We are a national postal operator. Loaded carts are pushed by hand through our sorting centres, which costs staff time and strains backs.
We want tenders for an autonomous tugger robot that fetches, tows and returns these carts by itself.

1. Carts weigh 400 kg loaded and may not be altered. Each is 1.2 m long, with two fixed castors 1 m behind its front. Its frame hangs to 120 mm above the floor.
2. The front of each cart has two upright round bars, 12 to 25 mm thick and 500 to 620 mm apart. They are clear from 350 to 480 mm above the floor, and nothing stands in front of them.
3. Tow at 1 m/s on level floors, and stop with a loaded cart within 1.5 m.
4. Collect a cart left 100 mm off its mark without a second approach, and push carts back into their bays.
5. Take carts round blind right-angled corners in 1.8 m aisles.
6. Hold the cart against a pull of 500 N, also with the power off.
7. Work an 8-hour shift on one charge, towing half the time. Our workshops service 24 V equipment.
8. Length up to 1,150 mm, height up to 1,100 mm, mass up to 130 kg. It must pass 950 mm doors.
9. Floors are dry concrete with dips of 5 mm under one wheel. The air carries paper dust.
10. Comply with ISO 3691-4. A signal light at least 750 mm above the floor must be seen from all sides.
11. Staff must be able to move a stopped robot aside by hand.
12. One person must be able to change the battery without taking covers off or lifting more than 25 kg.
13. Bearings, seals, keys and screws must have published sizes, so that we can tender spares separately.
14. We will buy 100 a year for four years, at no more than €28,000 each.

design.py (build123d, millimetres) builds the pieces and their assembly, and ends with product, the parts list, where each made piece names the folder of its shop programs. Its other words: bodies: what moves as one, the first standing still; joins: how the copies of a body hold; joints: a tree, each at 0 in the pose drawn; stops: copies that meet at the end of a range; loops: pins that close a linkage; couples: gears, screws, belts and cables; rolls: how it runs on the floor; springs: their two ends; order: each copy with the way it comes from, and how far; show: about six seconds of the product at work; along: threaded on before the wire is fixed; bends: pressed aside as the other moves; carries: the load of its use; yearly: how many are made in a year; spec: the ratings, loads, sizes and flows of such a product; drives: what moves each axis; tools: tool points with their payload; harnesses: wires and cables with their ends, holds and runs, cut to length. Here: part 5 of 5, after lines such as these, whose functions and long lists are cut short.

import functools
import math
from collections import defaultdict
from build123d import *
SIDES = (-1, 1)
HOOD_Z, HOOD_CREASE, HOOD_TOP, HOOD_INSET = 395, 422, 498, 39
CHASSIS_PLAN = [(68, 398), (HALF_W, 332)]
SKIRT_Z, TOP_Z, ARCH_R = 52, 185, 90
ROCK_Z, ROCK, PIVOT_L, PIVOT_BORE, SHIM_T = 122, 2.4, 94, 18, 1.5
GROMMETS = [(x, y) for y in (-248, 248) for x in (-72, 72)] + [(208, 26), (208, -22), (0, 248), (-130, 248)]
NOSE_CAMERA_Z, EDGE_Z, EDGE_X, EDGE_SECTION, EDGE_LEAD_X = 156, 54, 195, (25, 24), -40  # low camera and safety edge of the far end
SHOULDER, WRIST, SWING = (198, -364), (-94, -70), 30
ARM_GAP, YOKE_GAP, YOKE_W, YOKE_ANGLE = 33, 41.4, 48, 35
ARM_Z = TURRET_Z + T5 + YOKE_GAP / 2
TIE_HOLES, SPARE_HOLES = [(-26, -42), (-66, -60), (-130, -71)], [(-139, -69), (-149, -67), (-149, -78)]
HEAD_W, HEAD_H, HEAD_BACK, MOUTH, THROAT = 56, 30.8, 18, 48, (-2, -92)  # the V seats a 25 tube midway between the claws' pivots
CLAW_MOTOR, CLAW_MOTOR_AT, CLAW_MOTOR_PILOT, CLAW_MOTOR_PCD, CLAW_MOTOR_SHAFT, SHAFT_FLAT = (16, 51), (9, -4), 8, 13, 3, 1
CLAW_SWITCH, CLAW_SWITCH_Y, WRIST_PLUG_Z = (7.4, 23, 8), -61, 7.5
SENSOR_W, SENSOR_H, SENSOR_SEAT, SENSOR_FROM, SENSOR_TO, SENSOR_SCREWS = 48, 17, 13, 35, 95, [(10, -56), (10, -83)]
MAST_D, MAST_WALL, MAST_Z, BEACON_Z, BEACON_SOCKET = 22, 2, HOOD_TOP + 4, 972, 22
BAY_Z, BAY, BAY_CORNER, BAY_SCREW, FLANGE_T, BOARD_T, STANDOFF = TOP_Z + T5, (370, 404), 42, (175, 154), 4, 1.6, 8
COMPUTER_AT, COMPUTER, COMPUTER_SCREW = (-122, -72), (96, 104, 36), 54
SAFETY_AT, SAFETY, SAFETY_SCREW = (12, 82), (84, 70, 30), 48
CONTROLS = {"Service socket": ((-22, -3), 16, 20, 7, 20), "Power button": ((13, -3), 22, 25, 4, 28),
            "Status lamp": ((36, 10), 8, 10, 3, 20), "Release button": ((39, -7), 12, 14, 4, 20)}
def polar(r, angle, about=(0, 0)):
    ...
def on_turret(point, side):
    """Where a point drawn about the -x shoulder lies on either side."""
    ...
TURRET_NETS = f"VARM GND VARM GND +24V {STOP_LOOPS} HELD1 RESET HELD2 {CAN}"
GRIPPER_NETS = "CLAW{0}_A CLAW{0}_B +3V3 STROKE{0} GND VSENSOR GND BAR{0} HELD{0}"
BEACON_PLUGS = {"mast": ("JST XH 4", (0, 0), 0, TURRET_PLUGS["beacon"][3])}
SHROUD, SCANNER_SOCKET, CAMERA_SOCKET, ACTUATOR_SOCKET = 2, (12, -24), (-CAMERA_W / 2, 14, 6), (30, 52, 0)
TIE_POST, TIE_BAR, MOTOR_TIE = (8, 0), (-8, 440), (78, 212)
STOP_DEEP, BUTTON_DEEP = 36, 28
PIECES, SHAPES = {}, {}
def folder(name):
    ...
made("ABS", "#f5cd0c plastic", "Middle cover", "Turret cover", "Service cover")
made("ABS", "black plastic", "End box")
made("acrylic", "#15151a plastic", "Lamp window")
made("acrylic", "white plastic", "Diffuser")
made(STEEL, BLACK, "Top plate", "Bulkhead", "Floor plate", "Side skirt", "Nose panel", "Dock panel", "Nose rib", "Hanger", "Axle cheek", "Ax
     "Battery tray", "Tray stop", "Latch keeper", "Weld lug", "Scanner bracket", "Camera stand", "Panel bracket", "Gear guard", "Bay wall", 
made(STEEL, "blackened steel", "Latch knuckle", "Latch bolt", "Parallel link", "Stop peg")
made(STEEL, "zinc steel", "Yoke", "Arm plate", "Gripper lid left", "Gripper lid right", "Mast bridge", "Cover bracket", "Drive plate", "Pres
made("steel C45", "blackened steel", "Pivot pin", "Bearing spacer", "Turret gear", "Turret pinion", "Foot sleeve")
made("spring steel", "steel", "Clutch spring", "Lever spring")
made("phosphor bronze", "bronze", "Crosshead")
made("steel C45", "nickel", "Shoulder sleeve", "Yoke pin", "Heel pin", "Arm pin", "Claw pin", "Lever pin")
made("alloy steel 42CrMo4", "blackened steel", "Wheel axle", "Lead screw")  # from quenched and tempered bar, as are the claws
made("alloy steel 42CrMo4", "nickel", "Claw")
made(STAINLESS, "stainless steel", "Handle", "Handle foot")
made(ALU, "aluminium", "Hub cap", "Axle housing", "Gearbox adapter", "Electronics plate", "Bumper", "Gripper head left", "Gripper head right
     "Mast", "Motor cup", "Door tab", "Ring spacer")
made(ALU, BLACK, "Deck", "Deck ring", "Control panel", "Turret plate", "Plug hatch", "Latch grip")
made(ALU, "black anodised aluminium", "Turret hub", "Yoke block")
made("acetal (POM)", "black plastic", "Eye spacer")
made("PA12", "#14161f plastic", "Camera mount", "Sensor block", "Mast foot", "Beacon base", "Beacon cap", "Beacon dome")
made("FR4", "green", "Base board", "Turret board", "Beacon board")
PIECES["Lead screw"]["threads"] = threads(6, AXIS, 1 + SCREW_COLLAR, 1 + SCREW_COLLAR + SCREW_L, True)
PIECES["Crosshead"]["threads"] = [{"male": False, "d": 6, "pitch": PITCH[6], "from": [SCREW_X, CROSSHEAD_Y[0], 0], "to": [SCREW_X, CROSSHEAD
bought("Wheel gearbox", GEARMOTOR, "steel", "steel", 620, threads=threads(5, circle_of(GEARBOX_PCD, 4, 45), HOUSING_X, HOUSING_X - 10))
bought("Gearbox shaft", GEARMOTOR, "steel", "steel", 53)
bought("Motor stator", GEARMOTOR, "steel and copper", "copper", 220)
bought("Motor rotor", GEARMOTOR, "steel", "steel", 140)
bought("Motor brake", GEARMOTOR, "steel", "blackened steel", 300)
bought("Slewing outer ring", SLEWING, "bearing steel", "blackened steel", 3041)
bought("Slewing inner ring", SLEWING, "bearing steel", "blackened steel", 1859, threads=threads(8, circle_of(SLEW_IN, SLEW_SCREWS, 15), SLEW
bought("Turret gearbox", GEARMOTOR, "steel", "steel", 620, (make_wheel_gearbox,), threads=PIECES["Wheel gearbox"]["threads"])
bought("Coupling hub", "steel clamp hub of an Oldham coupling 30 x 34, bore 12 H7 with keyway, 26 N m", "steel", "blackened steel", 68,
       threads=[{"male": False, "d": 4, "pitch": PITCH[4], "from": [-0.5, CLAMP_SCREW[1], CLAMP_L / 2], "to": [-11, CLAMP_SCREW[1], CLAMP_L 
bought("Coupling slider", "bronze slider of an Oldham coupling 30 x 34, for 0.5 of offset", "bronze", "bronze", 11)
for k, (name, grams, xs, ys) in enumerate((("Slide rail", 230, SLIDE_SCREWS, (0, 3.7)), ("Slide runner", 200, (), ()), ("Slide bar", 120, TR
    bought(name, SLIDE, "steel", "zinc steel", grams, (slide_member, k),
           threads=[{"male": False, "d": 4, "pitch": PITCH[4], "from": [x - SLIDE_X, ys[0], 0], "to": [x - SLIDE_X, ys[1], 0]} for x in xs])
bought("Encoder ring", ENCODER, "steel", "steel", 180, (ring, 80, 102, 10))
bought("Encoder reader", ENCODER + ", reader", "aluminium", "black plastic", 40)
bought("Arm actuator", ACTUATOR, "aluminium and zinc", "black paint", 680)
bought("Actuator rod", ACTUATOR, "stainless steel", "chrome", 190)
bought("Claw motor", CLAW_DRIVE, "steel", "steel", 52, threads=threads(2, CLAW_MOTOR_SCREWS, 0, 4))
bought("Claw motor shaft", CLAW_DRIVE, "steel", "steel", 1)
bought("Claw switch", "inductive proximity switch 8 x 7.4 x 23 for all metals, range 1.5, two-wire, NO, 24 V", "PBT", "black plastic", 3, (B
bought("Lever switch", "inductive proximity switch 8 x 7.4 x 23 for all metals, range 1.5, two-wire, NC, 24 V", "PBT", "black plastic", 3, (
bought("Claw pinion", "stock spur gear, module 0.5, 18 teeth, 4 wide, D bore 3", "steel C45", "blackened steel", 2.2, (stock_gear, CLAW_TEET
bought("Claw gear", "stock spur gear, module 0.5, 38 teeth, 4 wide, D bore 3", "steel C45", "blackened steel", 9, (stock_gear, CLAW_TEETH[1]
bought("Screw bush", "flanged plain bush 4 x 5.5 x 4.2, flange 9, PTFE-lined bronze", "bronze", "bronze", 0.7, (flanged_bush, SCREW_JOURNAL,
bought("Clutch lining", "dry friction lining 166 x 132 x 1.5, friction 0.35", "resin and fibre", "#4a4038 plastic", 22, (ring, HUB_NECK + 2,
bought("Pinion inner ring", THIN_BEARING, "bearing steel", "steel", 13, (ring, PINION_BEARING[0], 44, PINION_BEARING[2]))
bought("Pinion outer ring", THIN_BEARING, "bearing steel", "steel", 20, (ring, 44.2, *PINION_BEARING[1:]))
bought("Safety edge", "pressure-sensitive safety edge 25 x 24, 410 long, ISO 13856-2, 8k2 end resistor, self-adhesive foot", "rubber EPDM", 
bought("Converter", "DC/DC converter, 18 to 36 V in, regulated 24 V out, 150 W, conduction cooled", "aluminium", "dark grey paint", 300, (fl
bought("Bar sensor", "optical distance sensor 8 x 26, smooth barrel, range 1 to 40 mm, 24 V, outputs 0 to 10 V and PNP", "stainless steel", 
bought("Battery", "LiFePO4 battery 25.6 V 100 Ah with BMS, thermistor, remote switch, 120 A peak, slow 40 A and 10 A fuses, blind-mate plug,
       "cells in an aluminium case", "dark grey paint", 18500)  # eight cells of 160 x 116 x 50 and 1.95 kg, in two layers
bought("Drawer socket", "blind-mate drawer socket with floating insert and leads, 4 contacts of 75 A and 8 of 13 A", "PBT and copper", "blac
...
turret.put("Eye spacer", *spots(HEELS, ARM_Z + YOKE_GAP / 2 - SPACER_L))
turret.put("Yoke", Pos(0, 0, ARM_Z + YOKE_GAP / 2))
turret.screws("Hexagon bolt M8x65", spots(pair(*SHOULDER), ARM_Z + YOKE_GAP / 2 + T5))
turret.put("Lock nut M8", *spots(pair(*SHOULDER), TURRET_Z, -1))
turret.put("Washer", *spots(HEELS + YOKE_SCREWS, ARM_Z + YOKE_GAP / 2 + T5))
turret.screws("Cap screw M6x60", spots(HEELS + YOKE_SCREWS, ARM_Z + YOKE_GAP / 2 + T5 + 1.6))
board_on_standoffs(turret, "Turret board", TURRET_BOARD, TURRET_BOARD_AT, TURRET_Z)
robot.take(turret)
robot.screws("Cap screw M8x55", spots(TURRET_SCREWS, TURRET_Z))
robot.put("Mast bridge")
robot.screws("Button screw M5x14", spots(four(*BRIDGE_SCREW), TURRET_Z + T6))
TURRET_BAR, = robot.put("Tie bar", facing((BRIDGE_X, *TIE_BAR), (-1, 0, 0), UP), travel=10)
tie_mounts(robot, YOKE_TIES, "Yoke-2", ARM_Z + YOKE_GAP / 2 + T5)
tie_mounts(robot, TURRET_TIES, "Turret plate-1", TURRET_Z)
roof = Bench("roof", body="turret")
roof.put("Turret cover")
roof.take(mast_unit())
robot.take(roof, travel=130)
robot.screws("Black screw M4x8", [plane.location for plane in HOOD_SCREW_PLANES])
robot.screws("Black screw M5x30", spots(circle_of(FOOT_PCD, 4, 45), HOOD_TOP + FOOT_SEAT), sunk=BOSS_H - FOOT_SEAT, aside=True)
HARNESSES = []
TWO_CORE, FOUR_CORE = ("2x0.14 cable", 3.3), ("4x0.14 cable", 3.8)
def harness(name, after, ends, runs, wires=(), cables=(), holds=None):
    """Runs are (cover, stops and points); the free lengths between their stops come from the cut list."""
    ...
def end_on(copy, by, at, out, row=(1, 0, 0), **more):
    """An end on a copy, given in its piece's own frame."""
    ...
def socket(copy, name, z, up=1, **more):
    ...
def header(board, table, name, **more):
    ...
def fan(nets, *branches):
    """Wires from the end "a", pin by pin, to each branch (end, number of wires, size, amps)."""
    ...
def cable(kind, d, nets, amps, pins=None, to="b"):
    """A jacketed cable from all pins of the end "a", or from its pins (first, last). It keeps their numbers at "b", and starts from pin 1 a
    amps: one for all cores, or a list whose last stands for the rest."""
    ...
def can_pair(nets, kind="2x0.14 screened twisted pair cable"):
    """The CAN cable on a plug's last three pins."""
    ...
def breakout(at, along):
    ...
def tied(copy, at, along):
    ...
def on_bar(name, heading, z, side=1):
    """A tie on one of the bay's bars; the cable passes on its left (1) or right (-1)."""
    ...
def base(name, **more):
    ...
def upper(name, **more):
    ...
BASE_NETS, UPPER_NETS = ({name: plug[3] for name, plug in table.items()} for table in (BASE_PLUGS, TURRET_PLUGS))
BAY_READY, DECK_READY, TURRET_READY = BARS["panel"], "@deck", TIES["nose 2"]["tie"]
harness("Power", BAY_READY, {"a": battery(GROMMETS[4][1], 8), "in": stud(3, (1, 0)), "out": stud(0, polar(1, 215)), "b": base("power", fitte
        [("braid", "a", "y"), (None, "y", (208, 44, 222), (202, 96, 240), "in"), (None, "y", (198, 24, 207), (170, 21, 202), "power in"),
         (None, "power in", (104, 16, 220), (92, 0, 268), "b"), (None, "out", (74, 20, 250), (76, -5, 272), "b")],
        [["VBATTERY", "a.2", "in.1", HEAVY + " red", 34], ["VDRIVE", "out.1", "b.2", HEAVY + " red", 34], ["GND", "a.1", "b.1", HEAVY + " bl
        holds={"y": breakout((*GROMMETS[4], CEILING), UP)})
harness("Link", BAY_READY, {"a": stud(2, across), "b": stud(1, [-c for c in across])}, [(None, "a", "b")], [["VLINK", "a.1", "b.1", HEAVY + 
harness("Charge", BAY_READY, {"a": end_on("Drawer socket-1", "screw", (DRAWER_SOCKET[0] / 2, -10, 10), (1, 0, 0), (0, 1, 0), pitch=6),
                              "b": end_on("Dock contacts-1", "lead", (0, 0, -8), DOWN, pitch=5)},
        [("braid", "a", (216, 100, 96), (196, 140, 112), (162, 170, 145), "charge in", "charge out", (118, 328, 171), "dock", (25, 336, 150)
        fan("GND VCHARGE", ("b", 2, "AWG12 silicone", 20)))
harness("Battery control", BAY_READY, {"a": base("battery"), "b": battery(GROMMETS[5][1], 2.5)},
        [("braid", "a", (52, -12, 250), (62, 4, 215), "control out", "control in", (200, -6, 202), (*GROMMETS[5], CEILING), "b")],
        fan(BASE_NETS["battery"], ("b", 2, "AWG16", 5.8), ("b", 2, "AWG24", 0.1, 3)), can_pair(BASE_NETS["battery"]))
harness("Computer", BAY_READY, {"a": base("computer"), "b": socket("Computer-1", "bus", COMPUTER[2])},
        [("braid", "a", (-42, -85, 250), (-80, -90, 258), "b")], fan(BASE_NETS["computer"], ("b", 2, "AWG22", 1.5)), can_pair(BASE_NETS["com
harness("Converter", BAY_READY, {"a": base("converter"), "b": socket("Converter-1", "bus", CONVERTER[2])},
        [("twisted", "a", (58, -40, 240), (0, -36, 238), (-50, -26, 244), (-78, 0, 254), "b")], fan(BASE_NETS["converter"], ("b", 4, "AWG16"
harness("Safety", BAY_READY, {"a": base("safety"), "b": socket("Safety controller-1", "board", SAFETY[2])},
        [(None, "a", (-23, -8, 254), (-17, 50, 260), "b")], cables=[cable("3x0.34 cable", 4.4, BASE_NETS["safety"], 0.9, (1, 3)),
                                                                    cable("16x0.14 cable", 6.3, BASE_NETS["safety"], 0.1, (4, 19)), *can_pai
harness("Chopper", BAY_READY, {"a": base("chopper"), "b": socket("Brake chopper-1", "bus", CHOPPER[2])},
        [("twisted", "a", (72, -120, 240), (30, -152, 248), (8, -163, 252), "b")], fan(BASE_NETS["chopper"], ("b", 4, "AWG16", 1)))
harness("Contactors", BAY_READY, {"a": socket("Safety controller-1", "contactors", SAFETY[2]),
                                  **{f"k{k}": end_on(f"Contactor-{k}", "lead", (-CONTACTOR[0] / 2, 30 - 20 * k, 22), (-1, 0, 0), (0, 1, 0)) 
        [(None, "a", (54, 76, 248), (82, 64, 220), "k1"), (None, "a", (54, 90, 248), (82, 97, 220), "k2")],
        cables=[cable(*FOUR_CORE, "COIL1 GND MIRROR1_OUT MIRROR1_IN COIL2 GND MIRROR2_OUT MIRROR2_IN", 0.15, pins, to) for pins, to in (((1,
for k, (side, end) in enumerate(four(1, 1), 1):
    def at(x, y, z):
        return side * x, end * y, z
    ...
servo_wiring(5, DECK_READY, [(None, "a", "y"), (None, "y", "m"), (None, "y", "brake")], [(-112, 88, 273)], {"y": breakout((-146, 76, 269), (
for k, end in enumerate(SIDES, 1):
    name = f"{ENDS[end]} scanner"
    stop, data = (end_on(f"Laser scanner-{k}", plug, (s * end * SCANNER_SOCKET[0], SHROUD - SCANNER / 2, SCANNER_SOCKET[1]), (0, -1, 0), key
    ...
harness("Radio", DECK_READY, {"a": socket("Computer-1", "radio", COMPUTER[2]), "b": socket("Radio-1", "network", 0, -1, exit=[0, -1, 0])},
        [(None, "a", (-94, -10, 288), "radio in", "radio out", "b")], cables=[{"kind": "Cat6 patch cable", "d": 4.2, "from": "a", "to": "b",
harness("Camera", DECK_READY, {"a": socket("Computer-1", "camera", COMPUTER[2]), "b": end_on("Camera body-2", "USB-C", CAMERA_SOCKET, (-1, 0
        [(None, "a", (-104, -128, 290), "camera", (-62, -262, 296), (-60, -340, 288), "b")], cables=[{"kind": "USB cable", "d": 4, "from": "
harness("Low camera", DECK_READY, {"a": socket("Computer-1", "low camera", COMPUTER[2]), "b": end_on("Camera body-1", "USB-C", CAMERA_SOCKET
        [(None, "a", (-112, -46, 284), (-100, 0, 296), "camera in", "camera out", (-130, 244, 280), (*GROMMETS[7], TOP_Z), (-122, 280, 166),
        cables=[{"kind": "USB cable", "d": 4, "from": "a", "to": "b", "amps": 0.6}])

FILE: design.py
harness("Edge", BAY_READY, {"a": socket("Safety controller-1", "edge", SAFETY[2]),
                            "b": end_on("Safety edge-1", "lead", (EDGE_LEAD_X, CHASSIS_PLAN[0][1] - 5, EDGE_Z + EDGE_SECTION[1] / 2), (0, -1, 0))},
        [(None, "a", (8, 130, 246), (2, 215, 232), (*GROMMETS[6], TOP_Z), (-30, 262, 170), (-58, 298, 170), "edge", (-40, 362, 110), "b")], cables=[cable(*TWO_CORE, "EDGE_A EDGE_B", 0.01)])
harness("Service", DECK_READY, {"a": socket("Computer-1", "service", COMPUTER[2]), "b": end_on("Service socket-1", "lead", (0, 0, -CONTROLS["Service socket"][-1]), DOWN)},
        [(None, "a", (-172, -42, 290), (-198, 0, 304), "service", (-160, 160, 290), (-150, 215, 256), "b")], cables=[{"kind": "Cat6 patch cable", "d": 4.2, "from": "a", "to": "b"}])

harness("Turret encoder", DECK_READY, {"a": base("encoder"), "b": end_on("Encoder reader-1", "lead", (14, 68, -8), (1, 0, 0), (0, 1, 0))},
        [(None, "a", (30, -12, 275), (46, 50, 296), "b")], cables=[cable("4x0.14 screened twisted pair cable", 4.4, BASE_NETS["encoder"], 0.05)])
WIRED = list(CONTROLS)[1:]
harness("Panel", DECK_READY, {"a": base("panel"), **{name.split()[0]: end_on(name + "-1", "solder", (0, 0, -CONTROLS[name][-1]), DOWN, pitch=2.5) for name in WIRED}},
        [(None, "a", (-8, -44, 262), (-42, -6, 262), "left", (-54, 112, 240), (-110, 132, 238), "panel", "y"), *[(None, "y", name.split()[0]) for name in WIRED]],
        cables=[cable(*kind, BASE_NETS["panel"], 0.1, pins, to) for kind, pins, to in ((TWO_CORE, (1, 2), "Power"), (TWO_CORE, (3, 4), "Status"), (FOUR_CORE, (5, 8), "Release"))],
        holds={"left": on_bar("left", 90, 246, -1), "panel": on_bar("panel", 125, 234, -1), "y": breakout((-176, 192, 242), (-0.7, 0.4, 0.6))})
harness("Cover", DECK_READY, {"a": base("cover"), "l1": socket("Lamp-1", "supply", -9, -1), "l2": socket("Lamp-2", "supply", -9, -1), "s": socket("Sounder-1", "supply", -16, -1)},
        [(None, "a", (-40, -112, 282), (-170, -118, 298), "cover", "lamp 1", "lamp 2"), (None, "cover", (-196, -195, 290), (-185, -190, 250), "s"),
         (None, "lamp 1", (-125, -262, 290), (-125, -305, 240), "l1"), (None, "lamp 2", (160, -262, 295), (135, -295, 240), "l2")],
        cables=[cable(*TWO_CORE, BASE_NETS["cover"], 0.1, (2 * k - 1, 2 * k), to) for k, to in enumerate(("l1", "l2", "s"), 1)])

# Loose fine wires stand on the turret's axis between two ties, and take its swing as twist. The lower plug and tie are made in the open bay;
# the upper plug comes up through the hub as the deck goes on, and is all that parts when the turret is lifted off.
harness("Turret", BAY_READY, {"a": base("turret"), "b": upper("base", after=TURRET_READY)},
        [("braid", "a", (-44, -46, 248), (-62, -24, 234), (-52, 4, 208), (-20, 4, 199), "low"), (None, "low", "high"), ("braid", "high", (0, 30, 470), (0, 105, 455), "b")],
        fan(TURRET_NETS, ("b", 4, "AWG22 flex", 2.2), ("b", 1, "AWG22 flex", 0.2, 5), ("b", 7, "AWG24 flex", 0.1, 6)), can_pair(TURRET_NETS, "2x0.14 screened twisted pair robot cable"),
        {"low": tied("Tie post-1", (0, 0, BAY_Z + 36), UP), "high": {**tied(TURRET_BAR, (0, 0, TIE_BAR[1]), UP), "after": TURRET_READY}})
for k, side in enumerate(SIDES, 1):
    def at(x, y, z):
        return side * x, y, z

    def in_head(x, y, z):
        return tuple(Vector(*on_turret(WRIST, side), ARM_Z) + Vector(-side * x, y, z))

    def wrist_plug(out, mates, **more):
        return end_on(f"Sensor block-{k}", "Micro-Fit 2x5", (0, -SENSOR_FROM, WRIST_PLUG_Z), (0, out, 0), mates=mates, **more)

    harness(f"Arm {k}", TURRET_READY, {"a": upper(f"arm {k}"), "m": end_on(f"Arm actuator-{k}", "Micro-Fit 2x3", ACTUATOR_SOCKET, (0, 1, 0), fitted_in_place=True),
                                       "g": wrist_plug(1, f"Gripper {k}.a")},
            [(None, "a", at(78, 108, 440), f"side {k}", at(113, 0, 397), f"middle {k}"), (None, f"middle {k}", at(62, -92, 420), at(95, -110, 428), "m"),
             (None, f"middle {k}", at(32, -118, 432), "heel", f"yoke {k}", at(14, -280, 438), f"nose {k}", at(60, -352, 420), at(150, -376, 424), "arm"),
             ("grey sleeve", "arm", at(243, -430, 430), at(258, -434, 441), at(274, -430, 447), at(290, -444, 442), "g")],
            cables=[cable("5x0.34 robot cable", 5.2, UPPER_NETS[f"arm {k}"], [2, 2, 0.01], (1, 5), "m"), cable("9x0.08 robot cable", 3.8, UPPER_NETS[f"arm {k}"], [0.4, 0.4, 0.02], (6, 14), "g")],
            holds={"arm": tied(f"Arm plate-{2 * k}", (*on_turret(polar(5, -60, TIE_HOLES[0]), side), ARM_Z + ARM_GAP / 2 - 2), (side * 0.8, -0.6, 0)),
                   "heel": {**TIES["heel"], "at": at(2.5, *TIES["heel"]["at"][1:])}})  # both arms' cables lie side by side on this mount
    # The gripper is wired on the bench, and its leads end in the socket in the sensor block's back.
    harness(f"Gripper {k}", f"Bar sensor-{k}", {"a": wrist_plug(-1, f"Arm {k}.g", fitted_in_place=True),
                                                "c": end_on(f"Claw motor-{k}", "lead", (CLAW_MOTOR[0] / 2, 0, 27), (1, 0, 0), (0, 0, 1), pitch=1),
                                                "s": end_on(f"Bar sensor-{k}", "lead", (0, 0, -24), DOWN), "w": end_on(f"Claw switch-{k}", "lead", (0, CLAW_SWITCH[1] / 2, 0), (0, 1, 0)),
                                                "r": end_on(f"Lever switch-{k}", "lead", (-side * CLAW_SWITCH[0] / 2, 8.5, 0), (-side, 0, 0), (0, 1, 0), pitch=1)},
            [(None, "a", "y"), (None, "y", in_head(8, -50, 22), in_head(13.5, -46, 14), in_head(19, -50, 9), "c"), (None, "y", "s"),
             (None, "y", in_head(-8, -50, 22), in_head(-13.5, -43, 14), in_head(-13.5, -39, 6), "w"),
             (None, "y", in_head(-8, -50, 22), in_head(-13.5, -49, 14), in_head(-13.5, -58, 8), in_head(-13.5, -74, 8), "r")],
            [*fan(GRIPPER_NETS.format(k), ("c", 2, "AWG26 flex", 0.4), ("c", 3, "AWG28 flex", 0.01, 3), ("s", 3, "AWG28 flex", 0.02), ("w", 1, "AWG28 flex", 0.01)),
             [f"PRESENT{k}", "s.4", "r.1", "AWG28 flex white", 0.01], [f"KEPT{k}", "r.2", "w.2", "AWG28 flex grey", 0.01]],
            holds={"y": breakout(in_head(0, -46, HEAD_H / 2 + WRIST_PLUG_Z), (0, -1, 0))})
harness("Buttons", TURRET_READY, {"a": upper("buttons"), "stop": end_on("Stop body-1", "spade 2.8", (0, 0, -STOP_DEEP), DOWN, pitch=5),
                                  **{f"b{k}": end_on(f"Blue button-{k}", "spade 2.8", (0, 0, -BUTTON_DEEP), DOWN, pitch=8) for k in (1, 2)}},
        [(None, "a", (-36, 108, 440), "y"), (None, "y", (-25, 66, 408), (-14, 64, 440), "stop"), (None, "y", (-52, 58, 408), "b1"), (None, "y", (-15, 72, 402), (40, 50, 415), "b2")],
        cables=[cable(kind, d, UPPER_NETS["buttons"], 0.02, pins, to) for kind, d, pins, to in (("4x0.34 cable", 4.6, (1, 4), "stop"), ("2x0.34 cable", 4, (5, 6), "b1"), ("2x0.34 cable", 4, (7, 8), "b2"))],
        holds={"y": breakout((-38, 88, 426), (0, -0.6, -0.8))})
harness("Beacon", "Beacon board-1", {"a": upper("beacon", after="@roof"), "b": header("Beacon board", BEACON_PLUGS, "mast")},
        [(None, "a", (36, 100, 446), (42, 62, 412), (24, 12, 450), (0, 0, HOOD_TOP - 8), (0, 0, BEACON_Z), "b")], cables=[cable(*FOUR_CORE, UPPER_NETS["beacon"], 0.1)])


def copies(piece):
    shape = SHAPES[piece]() if piece in SHAPES else globals()["make_" + folder(piece)]()
    return [place * shape for place in PLACES[piece]]


if __name__ == "__main__":
    assembly = Compound(children=[
        *copies("Middle cover"),  # Middle cover
        *copies("Turret cover"),  # Turret cover
        *copies("Service cover"),  # Service cover
        *copies("End box"),  # End box
        *copies("Lamp window"),  # Lamp window
        *copies("Diffuser"),  # Diffuser
        *copies("Top plate"),  # Top plate
        *copies("Bulkhead"),  # Bulkhead
        *copies("Floor plate"),  # Floor plate
        *copies("Side skirt"),  # Side skirt
        *copies("Nose panel"),  # Nose panel
        *copies("Dock panel"),  # Dock panel
        *copies("Nose rib"),  # Nose rib
        *copies("Hanger"),  # Hanger
        *copies("Axle cheek"),  # Axle cheek
        *copies("Axle end"),  # Axle end
        *copies("Pivot tube"),  # Pivot tube
        *copies("Deck post"),  # Deck post
        *copies("Battery tray"),  # Battery tray
        *copies("Tray stop"),  # Tray stop
        *copies("Latch keeper"),  # Latch keeper
        *copies("Weld lug"),  # Weld lug
        *copies("Scanner bracket"),  # Scanner bracket
        *copies("Camera stand"),  # Camera stand
        *copies("Panel bracket"),  # Panel bracket
        *copies("Gear guard"),  # Gear guard
        *copies("Bay wall"),  # Bay wall
        *copies("Camera plate"),  # Camera plate
        *copies("Latch grip"),  # Latch grip
        *copies("Latch knuckle"),  # Latch knuckle
        *copies("Latch bolt"),  # Latch bolt
        *copies("Parallel link"),  # Parallel link
        *copies("Stop peg"),  # Stop peg
        *copies("Yoke"),  # Yoke
        *copies("Arm plate"),  # Arm plate
        *copies("Gripper lid left"),  # Gripper lid left
        *copies("Gripper lid right"),  # Gripper lid right
        *copies("Mast bridge"),  # Mast bridge
        *copies("Cover bracket"),  # Cover bracket
        *copies("Drive plate"),  # Drive plate
        *copies("Pressure ring"),  # Pressure ring
        *copies("Pivot pin"),  # Pivot pin
        *copies("Bearing spacer"),  # Bearing spacer
        *copies("Turret gear"),  # Turret gear
        *copies("Turret pinion"),  # Turret pinion
        *copies("Foot sleeve"),  # Foot sleeve
        *copies("Claw pinion"),  # Claw pinion
        *copies("Claw gear"),  # Claw gear
        *copies("Clutch spring"),  # Clutch spring
        *copies("Crosshead"),  # Crosshead
        *copies("Shoulder sleeve"),  # Shoulder sleeve
        *copies("Yoke pin"),  # Yoke pin
        *copies("Heel pin"),  # Heel pin
        *copies("Arm pin"),  # Arm pin
        *copies("Claw pin"),  # Claw pin
        *copies("Wheel axle"),  # Wheel axle
        *copies("Lead screw"),  # Lead screw
        *copies("Claw"),  # Claw
        *copies("Handle"),  # Handle
        *copies("Handle foot"),  # Handle foot
        *copies("Release lever"),  # Release lever
        *copies("Lever pin"),  # Lever pin

        *copies("Lever spring"),  # Lever spring
        *copies("Hub cap"),  # Hub cap
        *copies("Axle housing"),  # Axle housing
        *copies("Gearbox adapter"),  # Gearbox adapter
        *copies("Electronics plate"),  # Electronics plate
        *copies("Bumper"),  # Bumper
        *copies("Gripper head left"),  # Gripper head left
        *copies("Gripper head right"),  # Gripper head right
        *copies("Mast"),  # Mast
        *copies("Motor cup"),  # Motor cup
        *copies("Door tab"),  # Door tab
        *copies("Ring spacer"),  # Ring spacer
        *copies("Deck"),  # Deck
        *copies("Deck ring"),  # Deck ring
        *copies("Control panel"),  # Control panel
        *copies("Turret plate"),  # Turret plate
        *copies("Plug hatch"),  # Plug hatch
        *copies("Turret hub"),  # Turret hub
        *copies("Yoke block"),  # Yoke block
        *copies("Eye spacer"),  # Eye spacer
        *copies("Camera mount"),  # Camera mount
        *copies("Sensor block"),  # Sensor block
        *copies("Mast foot"),  # Mast foot
        *copies("Beacon base"),  # Beacon base
        *copies("Beacon cap"),  # Beacon cap
        *copies("Beacon dome"),  # Beacon dome
        *copies("Base board"),  # Base board
        *copies("Turret board"),  # Turret board
        *copies("Beacon board"),  # Beacon board
        *copies("Wheel gearbox"),  # Wheel gearbox
        *copies("Gearbox shaft"),  # Gearbox shaft
        *copies("Motor stator"),  # Motor stator
        *copies("Motor rotor"),  # Motor rotor
        *copies("Motor brake"),  # Motor brake
        *copies("Slewing outer ring"),  # Slewing outer ring
        *copies("Slewing inner ring"),  # Slewing inner ring
        *copies("Turret gearbox"),  # Turret gearbox
        *copies("Coupling hub"),  # Coupling hub
        *copies("Coupling slider"),  # Coupling slider
        *copies("Slide rail"),  # Slide rail
        *copies("Slide runner"),  # Slide runner
        *copies("Slide bar"),  # Slide bar
        *copies("Encoder ring"),  # Encoder ring
        *copies("Encoder reader"),  # Encoder reader
        *copies("Arm actuator"),  # Arm actuator
        *copies("Actuator rod"),  # Actuator rod
        *copies("Claw motor"),  # Claw motor
        *copies("Claw motor shaft"),  # Claw motor shaft
        *copies("Claw switch"),  # Claw switch
        *copies("Lever switch"),  # Lever switch
        *copies("Screw bush"),  # Screw bush
        *copies("Clutch lining"),  # Clutch lining
        *copies("Pinion inner ring"),  # Pinion inner ring
        *copies("Pinion outer ring"),  # Pinion outer ring
        *copies("Safety edge"),  # Safety edge
        *copies("Converter"),  # Converter
        *copies("Bar sensor"),  # Bar sensor
        *copies("Battery"),  # Battery
        *copies("Drawer socket"),  # Drawer socket
        *copies("Brake chopper"),  # Brake chopper
        *copies("Dock contacts"),  # Dock contacts
        *copies("Servo drive"),  # Servo drive
        *copies("Computer"),  # Computer
        *copies("Safety controller"),  # Safety controller
        *copies("Contactor"),  # Contactor
        *copies("Radio"),  # Radio
        *copies("Laser scanner"),  # Laser scanner
        *copies("Camera body"),  # Camera body
        *copies("Camera glass"),  # Camera glass
        *copies("Lamp"),  # Lamp
        *copies("Sounder"),  # Sounder
        *copies("Service socket"),  # Service socket
        *copies("Power button"),  # Power button
        *copies("Status lamp"),  # Status lamp
        *copies("Release button"),  # Release button
        *copies("Stop body"),  # Stop body
        *copies("Stop head"),  # Stop head
        *copies("Blue button"),  # Blue button
        *copies("Panel nut M8"),  # Panel nut M8
        *copies("Panel nut M12"),  # Panel nut M12
        *copies("Panel nut M16"),  # Panel nut M16
        *copies("Panel nut M22"),  # Panel nut M22
        *copies("Bearing inner ring"),  # Bearing inner ring
        *copies("Bearing outer ring"),  # Bearing outer ring
        *copies("Lip seal"),  # Lip seal
        *copies("Bore circlip"),  # Bore circlip
        *copies("Axle circlip"),  # Axle circlip
        *copies("Pivot circlip"),  # Pivot circlip
        *copies("Hub key"),  # Hub key
        *copies("Shaft key"),  # Shaft key
        *copies("Wheel frame left"),  # Wheel frame left
        *copies("Wheel frame right"),  # Wheel frame right
        *copies("Roller"),  # Roller
        *copies("Arm bush"),  # Arm bush
        *copies("Pivot bush"),  # Pivot bush
        *copies("Link screw"),  # Link screw
        *copies("Link bush"),  # Link bush
        *copies("Thrust ring"),  # Thrust ring
        *copies("Pivot shim"),  # Pivot shim
        *copies("Dowel 5x16"),  # Dowel 5x16
        *copies("Dowel 5x28"),  # Dowel 5x28
        *copies("Terminal cap"),  # Terminal cap
        *copies("Washer"),  # Washer
        *copies("Pin washer"),  # Pin washer
        *copies("Terminal nut"),  # Terminal nut
        *copies("Lock nut M6"),  # Lock nut M6
        *copies("Lock nut M8"),  # Lock nut M8
        *copies("Clinch nut M3"),  # Clinch nut M3
        *copies("Clinch nut M4"),  # Clinch nut M4
        *copies("Cross pin"),  # Cross pin
        *copies("Latch pin"),  # Latch pin
        *copies("Insert"),  # Insert
        *copies("Rubber buffer"),  # Rubber buffer
        *copies("Stop sleeve"),  # Stop sleeve
        *copies("Grommet"),  # Grommet
        *copies("Tie mount"),  # Tie mount
        *copies("Board standoff"),  # Board standoff
        *copies("Beacon standoff"),  # Beacon standoff
        *copies("Box standoff"),  # Box standoff
        *copies("Tie post"),  # Tie post
        *copies("Tie bar"),  # Tie bar
        *copies("Cap screw M5x12"),  # Cap screw M5x12
        *copies("Button screw M4x6"),  # Button screw M4x6
        *copies("Cap screw M4x12"),  # Cap screw M4x12
        *copies("Cap screw M5x20"),  # Cap screw M5x20
        *copies("Countersunk screw M4x12"),  # Countersunk screw M4x12
        *copies("Button screw M5x12"),  # Button screw M5x12
        *copies("Countersunk screw M8x20"),  # Countersunk screw M8x20
        *copies("Black screw M5x10"),  # Black screw M5x10
        *copies("Button screw M3x8"),  # Button screw M3x8
        *copies("Cap screw M4x8"),  # Cap screw M4x8
        *copies("Cap screw M3x6"),  # Cap screw M3x6
        *copies("Cap screw M4x10"),  # Cap screw M4x10
        *copies("Set screw M5x8"),  # Set screw M5x8
        *copies("Cap screw M3x10"),  # Cap screw M3x10
        *copies("Cap screw M8x35"),  # Cap screw M8x35
        *copies("Cap screw M4x45"),  # Cap screw M4x45
        *copies("Cap screw M8x20"),  # Cap screw M8x20
        *copies("Cap screw M5x16"),  # Cap screw M5x16
        *copies("Black screw M3x6"),  # Black screw M3x6
        *copies("Cap screw M6x14"),  # Cap screw M6x14
        *copies("Cap screw M6x20"),  # Cap screw M6x20
        *copies("Black screw M4x8"),  # Black screw M4x8
        *copies("Button screw M5x10"),  # Button screw M5x10
        *copies("Button screw M5x8"),  # Button screw M5x8
        *copies("Cap screw M5x8"),  # Cap screw M5x8
        *copies("Cap screw M2x6"),  # Cap screw M2x6
        *copies("Countersunk screw M3x8"),  # Countersunk screw M3x8
        *copies("Cap screw M3x16"),  # Cap screw M3x16
        *copies("Hexagon bolt M8x65"),  # Hexagon bolt M8x65
        *copies("Cap screw M6x60"),  # Cap screw M6x60
        *copies("Cap screw M8x55"),  # Cap screw M8x55
        *copies("Button screw M5x14"),  # Button screw M5x14
        *copies("Black screw M5x30"),  # Black screw M5x30
    ])


def both(joint, value):
    return {f"{hand} {joint}": value for hand in HANDS.values()}


product = {
    "name": "Autonomous tugger robot",
    "yearly": 100,
    "pieces": {name: PIECES[name] for name in PLACES},
    "bodies": BODIES,
    "joins": JOINS,
    "joints": JOINTS,
    "stops": [{"joint": "rocking axle", "at": ROCK, "between": ["Axle end-3", "Top plate-1"]},
              {"joint": "rocking axle", "at": -ROCK, "between": ["Axle end-4", "Top plate-1"]}, *LIMITS],
    "springs": SPRINGS,
    "bends": [[f"Rubber buffer-{k}", "Top plate-1"] for k in (1, 2)],
    "loops": LOOPS,
    "couples": COUPLES,
    "drives": DRIVES,
    "tools": TOOLS,
    "rolls": {"along": [0, 1, 0], "wheels": WHEELS},  # it also runs sideways and turns on the spot
    "harnesses": HARNESSES,
    "order": robot.steps,
    "show": [{"move": both("shoulder", -25), "seconds": 0.8},
             {"move": {"roll": -250, **both("shoulder", 20)}, "seconds": 1.4},
             {"move": both("grip", 20), "seconds": 0.8},
             {"move": {"roll": 150}, "seconds": 1.2},
             {"move": {"roll": 400, "turret": 50}, "seconds": 1.4},
             {"move": both("grip", 0), "seconds": 0.6},
             {"move": {"roll": 0, "turret": 0, **both("shoulder", 0)}, "seconds": 1.3}],
    # A 400 kg cart takes 200 N. The drives' current limit follows the turret's angle: in pulling 320 N within 60 degrees of straight and 150 N beyond,
    # in braking and pushing 320 N within 20 degrees and 230 N beyond.
    "carries": [{"on": ["Gripper head left-1", "Gripper head right-1"], "newtons": 500, "way": [0, -1, 0]}],
    # 8 hours at 314 W take 2.51 of the battery's 2.56 kWh: 128 W standing, 312 W more in towing for half the time, and 60 W in running empty for the rest.
    "spec": {"grams": 120000, "volts": 24, "run_hours": 8},
}
